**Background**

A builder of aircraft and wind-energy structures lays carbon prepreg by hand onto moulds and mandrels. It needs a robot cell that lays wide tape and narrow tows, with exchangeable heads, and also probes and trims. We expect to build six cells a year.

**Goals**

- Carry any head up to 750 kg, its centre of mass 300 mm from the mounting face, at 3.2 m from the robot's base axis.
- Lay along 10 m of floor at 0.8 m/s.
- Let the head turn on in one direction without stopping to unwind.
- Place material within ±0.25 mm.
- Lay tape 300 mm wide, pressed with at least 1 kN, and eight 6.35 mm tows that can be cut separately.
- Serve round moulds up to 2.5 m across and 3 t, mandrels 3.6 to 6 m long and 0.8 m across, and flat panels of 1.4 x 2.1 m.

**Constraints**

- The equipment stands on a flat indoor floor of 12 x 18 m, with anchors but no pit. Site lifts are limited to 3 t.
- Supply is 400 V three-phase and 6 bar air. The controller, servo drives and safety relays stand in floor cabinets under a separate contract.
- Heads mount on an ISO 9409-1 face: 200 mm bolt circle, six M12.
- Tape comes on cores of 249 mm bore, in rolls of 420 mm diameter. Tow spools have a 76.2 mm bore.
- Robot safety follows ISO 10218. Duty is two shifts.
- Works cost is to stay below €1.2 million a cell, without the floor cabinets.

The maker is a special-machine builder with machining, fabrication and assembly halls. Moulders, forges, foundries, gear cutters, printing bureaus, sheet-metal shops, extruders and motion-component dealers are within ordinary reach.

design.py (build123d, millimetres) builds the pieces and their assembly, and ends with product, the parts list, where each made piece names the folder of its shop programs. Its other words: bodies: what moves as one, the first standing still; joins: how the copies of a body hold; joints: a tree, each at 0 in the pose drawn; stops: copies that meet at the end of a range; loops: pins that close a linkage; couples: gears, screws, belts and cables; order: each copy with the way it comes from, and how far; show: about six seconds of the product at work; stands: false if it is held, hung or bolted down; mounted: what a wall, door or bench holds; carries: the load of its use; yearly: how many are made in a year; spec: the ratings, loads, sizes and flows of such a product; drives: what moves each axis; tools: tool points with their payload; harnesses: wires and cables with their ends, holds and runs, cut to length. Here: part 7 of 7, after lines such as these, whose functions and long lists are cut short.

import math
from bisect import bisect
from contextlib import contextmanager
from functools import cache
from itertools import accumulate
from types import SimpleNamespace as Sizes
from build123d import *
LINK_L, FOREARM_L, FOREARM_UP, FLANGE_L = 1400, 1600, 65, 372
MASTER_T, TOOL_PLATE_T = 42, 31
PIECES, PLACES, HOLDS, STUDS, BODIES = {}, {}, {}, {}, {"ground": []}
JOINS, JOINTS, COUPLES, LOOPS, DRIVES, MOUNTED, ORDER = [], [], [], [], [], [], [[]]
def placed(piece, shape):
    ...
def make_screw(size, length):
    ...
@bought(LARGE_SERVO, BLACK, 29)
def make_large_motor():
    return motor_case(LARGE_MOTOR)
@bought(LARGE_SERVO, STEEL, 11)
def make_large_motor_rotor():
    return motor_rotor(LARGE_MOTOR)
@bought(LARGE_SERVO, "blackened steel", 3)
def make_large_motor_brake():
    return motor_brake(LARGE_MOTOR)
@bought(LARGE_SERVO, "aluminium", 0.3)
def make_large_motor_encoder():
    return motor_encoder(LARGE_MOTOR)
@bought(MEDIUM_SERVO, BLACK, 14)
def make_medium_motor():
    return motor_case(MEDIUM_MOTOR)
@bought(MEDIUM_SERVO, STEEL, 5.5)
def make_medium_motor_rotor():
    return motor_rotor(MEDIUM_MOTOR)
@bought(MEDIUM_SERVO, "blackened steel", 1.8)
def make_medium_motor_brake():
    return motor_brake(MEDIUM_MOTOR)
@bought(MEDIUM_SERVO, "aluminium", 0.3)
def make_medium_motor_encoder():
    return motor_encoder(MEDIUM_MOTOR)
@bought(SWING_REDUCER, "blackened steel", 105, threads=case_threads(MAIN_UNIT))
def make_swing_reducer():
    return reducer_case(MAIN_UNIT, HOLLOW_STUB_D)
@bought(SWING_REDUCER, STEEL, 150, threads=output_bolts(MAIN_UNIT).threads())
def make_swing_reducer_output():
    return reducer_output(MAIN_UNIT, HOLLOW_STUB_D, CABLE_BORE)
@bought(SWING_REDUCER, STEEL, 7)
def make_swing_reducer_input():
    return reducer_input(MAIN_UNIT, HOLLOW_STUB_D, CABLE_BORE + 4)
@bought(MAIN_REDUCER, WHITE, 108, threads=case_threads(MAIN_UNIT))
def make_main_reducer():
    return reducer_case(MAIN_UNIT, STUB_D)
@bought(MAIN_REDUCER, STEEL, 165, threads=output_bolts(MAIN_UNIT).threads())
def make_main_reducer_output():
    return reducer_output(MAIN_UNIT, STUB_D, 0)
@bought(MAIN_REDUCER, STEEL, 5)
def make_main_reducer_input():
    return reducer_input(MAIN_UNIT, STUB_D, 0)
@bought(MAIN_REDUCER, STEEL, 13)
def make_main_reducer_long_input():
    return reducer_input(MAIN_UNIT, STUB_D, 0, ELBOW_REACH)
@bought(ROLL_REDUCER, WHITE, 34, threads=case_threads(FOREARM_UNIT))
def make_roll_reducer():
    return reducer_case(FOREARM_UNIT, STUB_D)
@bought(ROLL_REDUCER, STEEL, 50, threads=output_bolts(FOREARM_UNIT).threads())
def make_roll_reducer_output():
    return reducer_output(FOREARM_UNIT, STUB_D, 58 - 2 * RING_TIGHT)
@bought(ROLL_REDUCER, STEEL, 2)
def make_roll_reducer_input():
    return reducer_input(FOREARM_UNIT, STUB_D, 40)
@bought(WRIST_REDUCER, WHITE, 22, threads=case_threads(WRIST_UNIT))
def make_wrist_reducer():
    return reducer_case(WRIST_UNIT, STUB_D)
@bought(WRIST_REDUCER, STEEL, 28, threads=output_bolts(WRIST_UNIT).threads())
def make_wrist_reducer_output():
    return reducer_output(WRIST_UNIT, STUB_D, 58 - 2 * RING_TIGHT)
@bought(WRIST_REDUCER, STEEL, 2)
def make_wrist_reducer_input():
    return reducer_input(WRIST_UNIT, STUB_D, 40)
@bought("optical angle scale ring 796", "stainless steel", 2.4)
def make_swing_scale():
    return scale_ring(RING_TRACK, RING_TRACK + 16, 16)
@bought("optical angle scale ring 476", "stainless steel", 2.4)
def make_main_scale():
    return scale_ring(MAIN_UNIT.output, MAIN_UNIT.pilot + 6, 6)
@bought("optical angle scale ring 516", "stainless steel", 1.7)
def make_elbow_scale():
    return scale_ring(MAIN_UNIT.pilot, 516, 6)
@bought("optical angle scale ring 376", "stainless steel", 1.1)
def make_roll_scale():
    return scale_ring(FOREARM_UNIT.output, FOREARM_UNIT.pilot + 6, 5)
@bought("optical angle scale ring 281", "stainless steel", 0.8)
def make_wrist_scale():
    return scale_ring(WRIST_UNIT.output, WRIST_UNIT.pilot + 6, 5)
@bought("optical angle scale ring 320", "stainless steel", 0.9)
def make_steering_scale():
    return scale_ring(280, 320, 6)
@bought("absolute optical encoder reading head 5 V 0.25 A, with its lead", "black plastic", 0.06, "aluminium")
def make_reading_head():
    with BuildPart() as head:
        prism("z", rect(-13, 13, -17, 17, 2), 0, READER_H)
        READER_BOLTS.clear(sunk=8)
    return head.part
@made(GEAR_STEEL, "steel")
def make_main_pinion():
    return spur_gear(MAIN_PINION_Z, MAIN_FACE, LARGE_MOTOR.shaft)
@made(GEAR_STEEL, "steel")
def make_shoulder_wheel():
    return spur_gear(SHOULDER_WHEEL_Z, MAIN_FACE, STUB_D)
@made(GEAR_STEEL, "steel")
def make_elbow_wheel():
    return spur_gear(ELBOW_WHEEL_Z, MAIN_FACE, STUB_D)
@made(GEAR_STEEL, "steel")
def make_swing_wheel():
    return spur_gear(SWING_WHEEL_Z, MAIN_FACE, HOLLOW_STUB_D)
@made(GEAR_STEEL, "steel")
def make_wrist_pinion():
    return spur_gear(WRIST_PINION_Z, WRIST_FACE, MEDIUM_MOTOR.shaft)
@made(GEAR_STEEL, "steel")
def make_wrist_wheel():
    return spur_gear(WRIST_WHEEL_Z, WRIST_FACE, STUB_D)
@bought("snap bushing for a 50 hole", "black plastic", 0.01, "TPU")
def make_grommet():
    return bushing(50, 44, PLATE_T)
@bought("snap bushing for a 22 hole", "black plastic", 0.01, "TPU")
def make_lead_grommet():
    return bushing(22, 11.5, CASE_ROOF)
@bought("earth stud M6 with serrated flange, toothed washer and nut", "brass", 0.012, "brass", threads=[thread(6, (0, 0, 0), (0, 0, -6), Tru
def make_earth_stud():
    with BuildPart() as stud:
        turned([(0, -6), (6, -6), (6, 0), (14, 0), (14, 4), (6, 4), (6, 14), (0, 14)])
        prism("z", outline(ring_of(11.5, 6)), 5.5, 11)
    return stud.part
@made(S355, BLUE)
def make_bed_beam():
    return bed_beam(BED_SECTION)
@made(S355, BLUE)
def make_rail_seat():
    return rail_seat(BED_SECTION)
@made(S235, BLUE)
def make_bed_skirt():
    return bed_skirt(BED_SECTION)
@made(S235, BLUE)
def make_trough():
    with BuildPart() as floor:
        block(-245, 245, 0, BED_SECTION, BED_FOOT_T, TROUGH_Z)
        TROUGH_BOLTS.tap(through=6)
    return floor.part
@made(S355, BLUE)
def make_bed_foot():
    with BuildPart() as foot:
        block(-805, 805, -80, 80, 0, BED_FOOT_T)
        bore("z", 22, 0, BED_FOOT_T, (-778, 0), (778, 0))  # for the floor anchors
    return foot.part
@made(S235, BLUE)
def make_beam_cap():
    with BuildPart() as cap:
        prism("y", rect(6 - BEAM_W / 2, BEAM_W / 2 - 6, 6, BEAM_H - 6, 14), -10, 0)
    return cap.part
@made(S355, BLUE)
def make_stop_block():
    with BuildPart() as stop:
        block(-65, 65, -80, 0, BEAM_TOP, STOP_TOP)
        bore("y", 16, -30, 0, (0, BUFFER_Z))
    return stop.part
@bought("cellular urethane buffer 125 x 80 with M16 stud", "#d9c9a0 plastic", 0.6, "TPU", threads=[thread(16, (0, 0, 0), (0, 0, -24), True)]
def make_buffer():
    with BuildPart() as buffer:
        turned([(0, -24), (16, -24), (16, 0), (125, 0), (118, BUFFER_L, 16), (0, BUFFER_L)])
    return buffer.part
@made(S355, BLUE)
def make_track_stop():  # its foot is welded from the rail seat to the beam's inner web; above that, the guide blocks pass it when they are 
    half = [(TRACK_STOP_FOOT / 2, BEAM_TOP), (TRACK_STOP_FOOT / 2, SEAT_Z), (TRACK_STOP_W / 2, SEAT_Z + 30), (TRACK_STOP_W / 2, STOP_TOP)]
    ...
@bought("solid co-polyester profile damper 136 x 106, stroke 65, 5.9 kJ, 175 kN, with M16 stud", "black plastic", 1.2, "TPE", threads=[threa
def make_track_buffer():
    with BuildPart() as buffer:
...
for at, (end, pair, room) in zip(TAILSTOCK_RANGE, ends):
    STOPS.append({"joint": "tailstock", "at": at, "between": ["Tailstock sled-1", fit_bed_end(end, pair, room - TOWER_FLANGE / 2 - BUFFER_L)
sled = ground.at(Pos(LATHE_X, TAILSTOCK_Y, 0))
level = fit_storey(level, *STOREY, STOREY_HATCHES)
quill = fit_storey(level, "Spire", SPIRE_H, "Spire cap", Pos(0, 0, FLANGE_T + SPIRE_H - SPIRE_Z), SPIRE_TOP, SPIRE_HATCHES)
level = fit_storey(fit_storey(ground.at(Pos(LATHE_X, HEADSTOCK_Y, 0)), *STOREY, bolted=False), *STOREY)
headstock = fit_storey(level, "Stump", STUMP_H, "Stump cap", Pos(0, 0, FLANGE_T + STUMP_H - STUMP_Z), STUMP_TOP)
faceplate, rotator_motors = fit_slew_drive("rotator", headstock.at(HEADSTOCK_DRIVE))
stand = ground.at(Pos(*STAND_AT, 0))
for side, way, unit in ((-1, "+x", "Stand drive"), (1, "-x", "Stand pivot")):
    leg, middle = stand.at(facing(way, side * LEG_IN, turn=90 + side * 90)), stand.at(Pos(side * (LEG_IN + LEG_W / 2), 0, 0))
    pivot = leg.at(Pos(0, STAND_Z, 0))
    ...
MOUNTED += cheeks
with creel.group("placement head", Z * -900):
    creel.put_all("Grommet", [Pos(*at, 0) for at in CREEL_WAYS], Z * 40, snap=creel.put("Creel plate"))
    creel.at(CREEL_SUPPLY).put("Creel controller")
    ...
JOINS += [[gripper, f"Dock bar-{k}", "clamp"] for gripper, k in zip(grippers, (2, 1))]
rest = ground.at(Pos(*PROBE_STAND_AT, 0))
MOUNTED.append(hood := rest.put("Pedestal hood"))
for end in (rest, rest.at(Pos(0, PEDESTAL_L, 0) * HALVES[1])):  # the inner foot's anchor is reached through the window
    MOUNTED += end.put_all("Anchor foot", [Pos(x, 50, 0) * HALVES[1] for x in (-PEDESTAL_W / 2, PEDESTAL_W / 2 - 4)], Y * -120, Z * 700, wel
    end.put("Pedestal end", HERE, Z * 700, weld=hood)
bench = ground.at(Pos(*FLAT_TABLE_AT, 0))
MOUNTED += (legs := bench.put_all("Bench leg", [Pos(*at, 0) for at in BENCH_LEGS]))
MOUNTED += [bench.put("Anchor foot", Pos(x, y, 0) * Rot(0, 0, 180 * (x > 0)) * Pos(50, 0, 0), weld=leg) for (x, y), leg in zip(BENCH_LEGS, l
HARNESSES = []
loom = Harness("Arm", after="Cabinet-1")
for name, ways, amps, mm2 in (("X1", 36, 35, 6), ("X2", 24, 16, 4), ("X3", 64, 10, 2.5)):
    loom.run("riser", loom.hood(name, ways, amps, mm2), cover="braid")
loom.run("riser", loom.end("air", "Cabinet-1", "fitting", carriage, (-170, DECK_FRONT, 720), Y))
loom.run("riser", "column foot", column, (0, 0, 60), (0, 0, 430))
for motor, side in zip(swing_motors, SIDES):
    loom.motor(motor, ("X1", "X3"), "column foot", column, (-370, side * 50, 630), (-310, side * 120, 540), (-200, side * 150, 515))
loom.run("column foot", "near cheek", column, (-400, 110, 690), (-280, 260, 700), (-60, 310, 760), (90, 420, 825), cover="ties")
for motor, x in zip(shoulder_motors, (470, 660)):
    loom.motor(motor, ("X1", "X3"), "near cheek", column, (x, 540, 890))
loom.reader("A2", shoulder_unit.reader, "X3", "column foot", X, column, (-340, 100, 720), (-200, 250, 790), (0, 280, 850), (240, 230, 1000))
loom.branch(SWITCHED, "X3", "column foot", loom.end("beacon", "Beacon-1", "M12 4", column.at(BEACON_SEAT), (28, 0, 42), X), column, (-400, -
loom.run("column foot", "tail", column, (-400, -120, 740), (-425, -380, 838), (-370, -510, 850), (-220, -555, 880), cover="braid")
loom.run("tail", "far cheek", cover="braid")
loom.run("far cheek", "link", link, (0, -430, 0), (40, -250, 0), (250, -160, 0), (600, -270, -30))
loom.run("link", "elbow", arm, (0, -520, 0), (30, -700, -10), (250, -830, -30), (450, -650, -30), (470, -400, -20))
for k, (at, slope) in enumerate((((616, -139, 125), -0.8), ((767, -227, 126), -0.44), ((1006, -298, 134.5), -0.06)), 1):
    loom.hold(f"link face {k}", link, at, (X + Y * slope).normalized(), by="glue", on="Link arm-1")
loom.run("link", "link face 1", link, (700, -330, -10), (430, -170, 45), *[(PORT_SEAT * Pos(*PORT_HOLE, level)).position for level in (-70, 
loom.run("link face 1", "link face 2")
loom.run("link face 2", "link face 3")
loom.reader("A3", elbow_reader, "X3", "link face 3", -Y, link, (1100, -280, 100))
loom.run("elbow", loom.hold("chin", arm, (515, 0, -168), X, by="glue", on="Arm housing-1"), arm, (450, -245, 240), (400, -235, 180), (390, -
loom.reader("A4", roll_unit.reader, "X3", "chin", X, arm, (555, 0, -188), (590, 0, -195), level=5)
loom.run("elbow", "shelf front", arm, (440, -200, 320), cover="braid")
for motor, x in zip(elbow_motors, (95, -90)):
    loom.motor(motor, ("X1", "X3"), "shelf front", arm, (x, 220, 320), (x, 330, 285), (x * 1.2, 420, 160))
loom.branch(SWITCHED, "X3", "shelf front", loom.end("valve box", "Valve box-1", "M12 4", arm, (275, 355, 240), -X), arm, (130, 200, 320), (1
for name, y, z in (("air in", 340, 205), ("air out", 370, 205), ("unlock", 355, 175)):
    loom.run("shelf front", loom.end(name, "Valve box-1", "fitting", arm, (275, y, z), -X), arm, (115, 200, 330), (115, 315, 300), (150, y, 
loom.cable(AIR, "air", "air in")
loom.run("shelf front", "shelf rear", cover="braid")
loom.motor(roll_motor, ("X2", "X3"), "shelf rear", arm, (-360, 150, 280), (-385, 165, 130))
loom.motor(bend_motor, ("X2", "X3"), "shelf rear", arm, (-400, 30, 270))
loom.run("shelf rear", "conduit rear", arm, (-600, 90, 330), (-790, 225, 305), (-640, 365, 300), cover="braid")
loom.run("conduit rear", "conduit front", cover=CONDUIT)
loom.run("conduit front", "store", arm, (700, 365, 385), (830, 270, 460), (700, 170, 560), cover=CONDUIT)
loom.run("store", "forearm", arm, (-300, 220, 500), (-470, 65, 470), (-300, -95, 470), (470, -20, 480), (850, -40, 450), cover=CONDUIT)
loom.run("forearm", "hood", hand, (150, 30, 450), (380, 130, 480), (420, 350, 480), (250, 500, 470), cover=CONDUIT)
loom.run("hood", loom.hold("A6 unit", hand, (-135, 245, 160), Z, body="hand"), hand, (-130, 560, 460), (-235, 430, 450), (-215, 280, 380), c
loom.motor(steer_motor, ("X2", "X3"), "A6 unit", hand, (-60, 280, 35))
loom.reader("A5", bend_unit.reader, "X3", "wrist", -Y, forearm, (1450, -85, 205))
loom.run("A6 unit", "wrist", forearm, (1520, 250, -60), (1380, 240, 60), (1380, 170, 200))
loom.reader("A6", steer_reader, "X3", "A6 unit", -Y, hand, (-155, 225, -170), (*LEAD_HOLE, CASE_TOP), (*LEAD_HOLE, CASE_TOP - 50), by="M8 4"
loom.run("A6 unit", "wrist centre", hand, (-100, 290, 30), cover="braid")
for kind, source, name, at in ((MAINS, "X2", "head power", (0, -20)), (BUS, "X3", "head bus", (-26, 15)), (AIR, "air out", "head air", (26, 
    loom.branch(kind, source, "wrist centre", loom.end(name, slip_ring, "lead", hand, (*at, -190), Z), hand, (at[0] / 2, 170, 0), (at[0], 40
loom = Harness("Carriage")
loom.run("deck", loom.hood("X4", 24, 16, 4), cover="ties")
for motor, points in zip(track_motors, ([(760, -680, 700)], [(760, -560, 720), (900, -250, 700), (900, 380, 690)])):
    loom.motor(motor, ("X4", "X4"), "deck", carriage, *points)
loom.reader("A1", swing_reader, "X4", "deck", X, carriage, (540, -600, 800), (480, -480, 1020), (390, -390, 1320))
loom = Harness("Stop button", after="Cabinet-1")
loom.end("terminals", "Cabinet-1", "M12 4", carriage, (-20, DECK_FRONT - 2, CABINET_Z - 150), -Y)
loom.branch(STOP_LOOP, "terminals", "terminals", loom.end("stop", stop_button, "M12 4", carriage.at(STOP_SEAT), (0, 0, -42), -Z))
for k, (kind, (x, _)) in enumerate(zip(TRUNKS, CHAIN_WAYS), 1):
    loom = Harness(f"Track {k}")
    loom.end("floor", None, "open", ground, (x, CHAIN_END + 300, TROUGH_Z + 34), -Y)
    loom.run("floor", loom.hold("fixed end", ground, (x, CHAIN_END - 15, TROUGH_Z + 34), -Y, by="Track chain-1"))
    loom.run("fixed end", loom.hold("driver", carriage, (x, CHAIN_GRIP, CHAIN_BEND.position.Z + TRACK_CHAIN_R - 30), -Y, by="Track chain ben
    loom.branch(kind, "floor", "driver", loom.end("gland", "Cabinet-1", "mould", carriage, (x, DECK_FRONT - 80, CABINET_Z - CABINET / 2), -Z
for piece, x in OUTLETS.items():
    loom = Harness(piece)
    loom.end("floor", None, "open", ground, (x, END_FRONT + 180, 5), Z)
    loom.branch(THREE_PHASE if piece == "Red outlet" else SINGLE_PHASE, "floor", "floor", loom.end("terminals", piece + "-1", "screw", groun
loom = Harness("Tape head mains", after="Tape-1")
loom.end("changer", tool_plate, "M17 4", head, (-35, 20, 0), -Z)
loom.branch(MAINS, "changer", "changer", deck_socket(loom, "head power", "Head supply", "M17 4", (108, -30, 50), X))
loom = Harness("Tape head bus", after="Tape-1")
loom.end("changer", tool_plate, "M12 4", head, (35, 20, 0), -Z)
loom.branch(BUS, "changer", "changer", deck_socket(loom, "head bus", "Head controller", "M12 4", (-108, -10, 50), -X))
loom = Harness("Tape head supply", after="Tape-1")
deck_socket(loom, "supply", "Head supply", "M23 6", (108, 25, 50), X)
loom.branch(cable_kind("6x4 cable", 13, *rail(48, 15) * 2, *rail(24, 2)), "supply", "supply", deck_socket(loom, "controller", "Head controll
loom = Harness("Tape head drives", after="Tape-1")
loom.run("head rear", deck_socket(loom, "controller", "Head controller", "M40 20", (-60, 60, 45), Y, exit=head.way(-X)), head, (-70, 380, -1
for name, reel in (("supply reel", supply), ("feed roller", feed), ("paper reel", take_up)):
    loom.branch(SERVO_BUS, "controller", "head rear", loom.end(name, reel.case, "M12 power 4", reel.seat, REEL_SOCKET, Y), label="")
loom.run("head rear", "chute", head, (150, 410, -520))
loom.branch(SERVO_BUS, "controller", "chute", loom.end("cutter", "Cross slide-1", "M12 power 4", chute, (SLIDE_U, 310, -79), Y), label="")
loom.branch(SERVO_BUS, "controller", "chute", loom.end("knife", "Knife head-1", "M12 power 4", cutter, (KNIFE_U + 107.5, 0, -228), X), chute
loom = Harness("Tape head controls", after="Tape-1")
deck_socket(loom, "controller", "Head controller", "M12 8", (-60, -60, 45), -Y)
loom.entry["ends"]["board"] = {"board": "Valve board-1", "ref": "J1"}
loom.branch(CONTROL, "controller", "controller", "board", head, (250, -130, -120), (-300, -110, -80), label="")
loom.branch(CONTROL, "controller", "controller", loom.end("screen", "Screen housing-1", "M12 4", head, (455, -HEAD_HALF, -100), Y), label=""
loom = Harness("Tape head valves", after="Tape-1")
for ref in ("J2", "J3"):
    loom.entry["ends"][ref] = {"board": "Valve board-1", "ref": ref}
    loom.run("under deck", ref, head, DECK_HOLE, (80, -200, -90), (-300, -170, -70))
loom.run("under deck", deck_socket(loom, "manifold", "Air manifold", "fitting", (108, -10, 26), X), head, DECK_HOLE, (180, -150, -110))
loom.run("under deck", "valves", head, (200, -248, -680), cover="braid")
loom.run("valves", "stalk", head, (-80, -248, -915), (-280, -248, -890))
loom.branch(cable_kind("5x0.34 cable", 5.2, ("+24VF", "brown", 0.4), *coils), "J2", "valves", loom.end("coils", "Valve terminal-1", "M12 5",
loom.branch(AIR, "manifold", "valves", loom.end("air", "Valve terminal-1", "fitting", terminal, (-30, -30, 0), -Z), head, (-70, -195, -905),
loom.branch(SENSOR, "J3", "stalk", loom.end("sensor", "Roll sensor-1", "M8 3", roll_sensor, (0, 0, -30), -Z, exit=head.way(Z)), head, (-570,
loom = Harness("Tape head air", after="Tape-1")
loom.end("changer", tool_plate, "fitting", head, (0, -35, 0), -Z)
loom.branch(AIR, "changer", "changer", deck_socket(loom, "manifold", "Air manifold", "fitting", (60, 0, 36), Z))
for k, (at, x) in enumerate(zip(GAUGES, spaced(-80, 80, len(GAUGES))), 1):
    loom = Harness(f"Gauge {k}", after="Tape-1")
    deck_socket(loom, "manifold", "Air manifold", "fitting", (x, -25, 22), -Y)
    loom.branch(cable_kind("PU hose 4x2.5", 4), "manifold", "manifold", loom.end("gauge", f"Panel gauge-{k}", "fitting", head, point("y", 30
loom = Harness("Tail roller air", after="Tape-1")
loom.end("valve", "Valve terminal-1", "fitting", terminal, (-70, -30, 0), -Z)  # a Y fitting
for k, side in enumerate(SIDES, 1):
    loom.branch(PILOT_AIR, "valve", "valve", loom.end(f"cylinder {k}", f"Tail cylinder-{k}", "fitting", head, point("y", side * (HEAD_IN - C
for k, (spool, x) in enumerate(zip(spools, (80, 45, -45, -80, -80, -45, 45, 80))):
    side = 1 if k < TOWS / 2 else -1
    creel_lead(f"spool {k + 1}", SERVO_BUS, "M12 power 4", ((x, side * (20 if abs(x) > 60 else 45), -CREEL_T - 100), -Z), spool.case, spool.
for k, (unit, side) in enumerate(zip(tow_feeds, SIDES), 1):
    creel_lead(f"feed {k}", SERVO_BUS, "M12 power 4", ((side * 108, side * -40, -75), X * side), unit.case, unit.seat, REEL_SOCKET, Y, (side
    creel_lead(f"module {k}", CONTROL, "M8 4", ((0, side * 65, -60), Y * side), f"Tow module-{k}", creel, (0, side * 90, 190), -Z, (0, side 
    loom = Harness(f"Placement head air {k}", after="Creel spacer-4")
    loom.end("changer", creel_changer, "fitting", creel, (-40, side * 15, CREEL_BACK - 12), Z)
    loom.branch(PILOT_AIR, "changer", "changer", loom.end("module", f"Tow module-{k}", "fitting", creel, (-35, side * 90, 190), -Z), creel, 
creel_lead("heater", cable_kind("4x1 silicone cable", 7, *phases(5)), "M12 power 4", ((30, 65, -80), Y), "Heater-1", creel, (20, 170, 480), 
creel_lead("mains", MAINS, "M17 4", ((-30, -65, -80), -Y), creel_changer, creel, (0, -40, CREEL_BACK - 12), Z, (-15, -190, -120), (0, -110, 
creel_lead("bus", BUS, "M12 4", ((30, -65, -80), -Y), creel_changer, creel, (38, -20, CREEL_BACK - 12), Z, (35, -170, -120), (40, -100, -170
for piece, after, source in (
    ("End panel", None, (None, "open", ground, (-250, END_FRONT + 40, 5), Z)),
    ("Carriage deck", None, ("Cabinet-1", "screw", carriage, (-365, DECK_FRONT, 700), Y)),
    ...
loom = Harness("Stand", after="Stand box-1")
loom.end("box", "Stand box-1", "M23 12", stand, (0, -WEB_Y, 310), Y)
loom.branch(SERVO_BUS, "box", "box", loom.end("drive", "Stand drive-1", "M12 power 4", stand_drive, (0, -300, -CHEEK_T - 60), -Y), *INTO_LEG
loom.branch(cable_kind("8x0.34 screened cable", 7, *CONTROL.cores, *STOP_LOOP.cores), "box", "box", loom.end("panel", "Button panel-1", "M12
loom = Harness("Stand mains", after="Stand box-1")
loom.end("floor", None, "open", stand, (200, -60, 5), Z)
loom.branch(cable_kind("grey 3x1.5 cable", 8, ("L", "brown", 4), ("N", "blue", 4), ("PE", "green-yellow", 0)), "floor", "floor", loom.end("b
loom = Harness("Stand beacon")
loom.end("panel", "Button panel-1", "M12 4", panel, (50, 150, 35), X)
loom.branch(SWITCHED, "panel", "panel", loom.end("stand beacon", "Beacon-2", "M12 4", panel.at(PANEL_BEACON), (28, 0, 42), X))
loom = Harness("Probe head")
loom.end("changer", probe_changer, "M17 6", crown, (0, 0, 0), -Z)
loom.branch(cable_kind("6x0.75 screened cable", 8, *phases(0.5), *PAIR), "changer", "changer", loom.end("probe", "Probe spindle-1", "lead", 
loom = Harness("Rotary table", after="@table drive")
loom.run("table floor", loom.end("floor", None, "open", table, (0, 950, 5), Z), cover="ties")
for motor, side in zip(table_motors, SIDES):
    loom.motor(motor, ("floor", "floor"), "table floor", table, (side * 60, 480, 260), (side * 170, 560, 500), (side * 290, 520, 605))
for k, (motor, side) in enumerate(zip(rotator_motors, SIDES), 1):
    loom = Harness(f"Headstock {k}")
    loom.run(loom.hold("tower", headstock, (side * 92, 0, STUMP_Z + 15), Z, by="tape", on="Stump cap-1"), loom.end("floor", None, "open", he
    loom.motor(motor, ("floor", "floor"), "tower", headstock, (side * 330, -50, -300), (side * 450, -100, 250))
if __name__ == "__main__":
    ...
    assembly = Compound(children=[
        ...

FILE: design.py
        *placed("Screw M8x110", make_screw(8, 110)),  # Screw M8x110
        *placed("Screw M10x30", make_screw(10, 30)),  # Screw M10x30
        *placed("Screw M10x40", make_screw(10, 40)),  # Screw M10x40
        *placed("Screw M10x90", make_screw(10, 90)),  # Screw M10x90
        *placed("Screw M12x30", make_screw(12, 30)),  # Screw M12x30
        *placed("Screw M12x35", make_screw(12, 35)),  # Screw M12x35
        *placed("Screw M12x40", make_screw(12, 40)),  # Screw M12x40
        *placed("Screw M12x45", make_screw(12, 45)),  # Screw M12x45
        *placed("Screw M12x70", make_screw(12, 70)),  # Screw M12x70
        *placed("Screw M16x40", make_screw(16, 40)),  # Screw M16x40
        *placed("Screw M16x45", make_screw(16, 45)),  # Screw M16x45
        *placed("Screw M16x55", make_screw(16, 55)),  # Screw M16x55
        *placed("Screw M16x70", make_screw(16, 70)),  # Screw M16x70
        *placed("Screw M16x90", make_screw(16, 90)),  # Screw M16x90
        *placed("Screw M16x110", make_screw(16, 110)),  # Screw M16x110
        *placed("Screw M20x80", make_screw(20, 80)),  # Screw M20x80
    ])

product = {
    "name": "Fibre placement and tape laying robot cell",
    "yearly": 6,
    "pieces": PIECES, "bodies": BODIES, "joins": JOINS, "joints": JOINTS, "couples": COUPLES, "loops": LOOPS, "stops": STOPS, "drives": DRIVES,
    "order": ORDER[0], "harnesses": HARNESSES, "stands": False, "mounted": MOUNTED,
    # The 750 kg are the arm's whole rating; the tape head that is drawn uses about 320 kg of them.
    "tools": [{"on": "Changer master-1", "at": flange.spot(0, 0, -FLANGE_L - MASTER_T), "payload_kg": 750}],
    "carries": [{"on": ["Table top-1"], "newtons": 30000}, {"on": ["Bench top-1"], "newtons": 1500}],
    # The mass is an estimate: 4.75 t for the arm, 9 t for track, carriage and tape head, 13 t for the rotators, stands and other heads.
    "spec": {"grams": 26_750_000, "volts": 400, "hot": {"Heater lamps-1": 600}, "mates": [["Output flange-1", "PCD 200"]]},
    "show": [
        {"move": {"track": 500, "A1": -15, "A2": -8, "A3": -30, "A5": 38, "A6": 97, "cutter": -150, "knife": 90, "stand": 90}, "seconds": 1.3},
        {"move": {"track": 2300, "A2": -4, "A3": -27.6, "A5": 31.6}, "seconds": 1},
        {"move": {"track": 3050, "supply reel": 205, "feed roller": -860, "paper reel": -650, "tail roller": 12}, "seconds": 1.2, "steady": True},
        {"move": {"knife plunge": PLUNGE}, "seconds": 0.2},
        {"move": {"cutter": 150}, "seconds": 0.6},
        {"move": {"A2": -12, "A5": 39.6, "knife plunge": 0}, "seconds": 0.4},
        {"move": {"track": 9400, "A1": -195, "A2": -62, "A3": 15, "A4": 25, "A5": -40, "A6": 187, "tail roller": 0, "table": 90, "rotator": 180}, "seconds": 2.6},
    ],
}
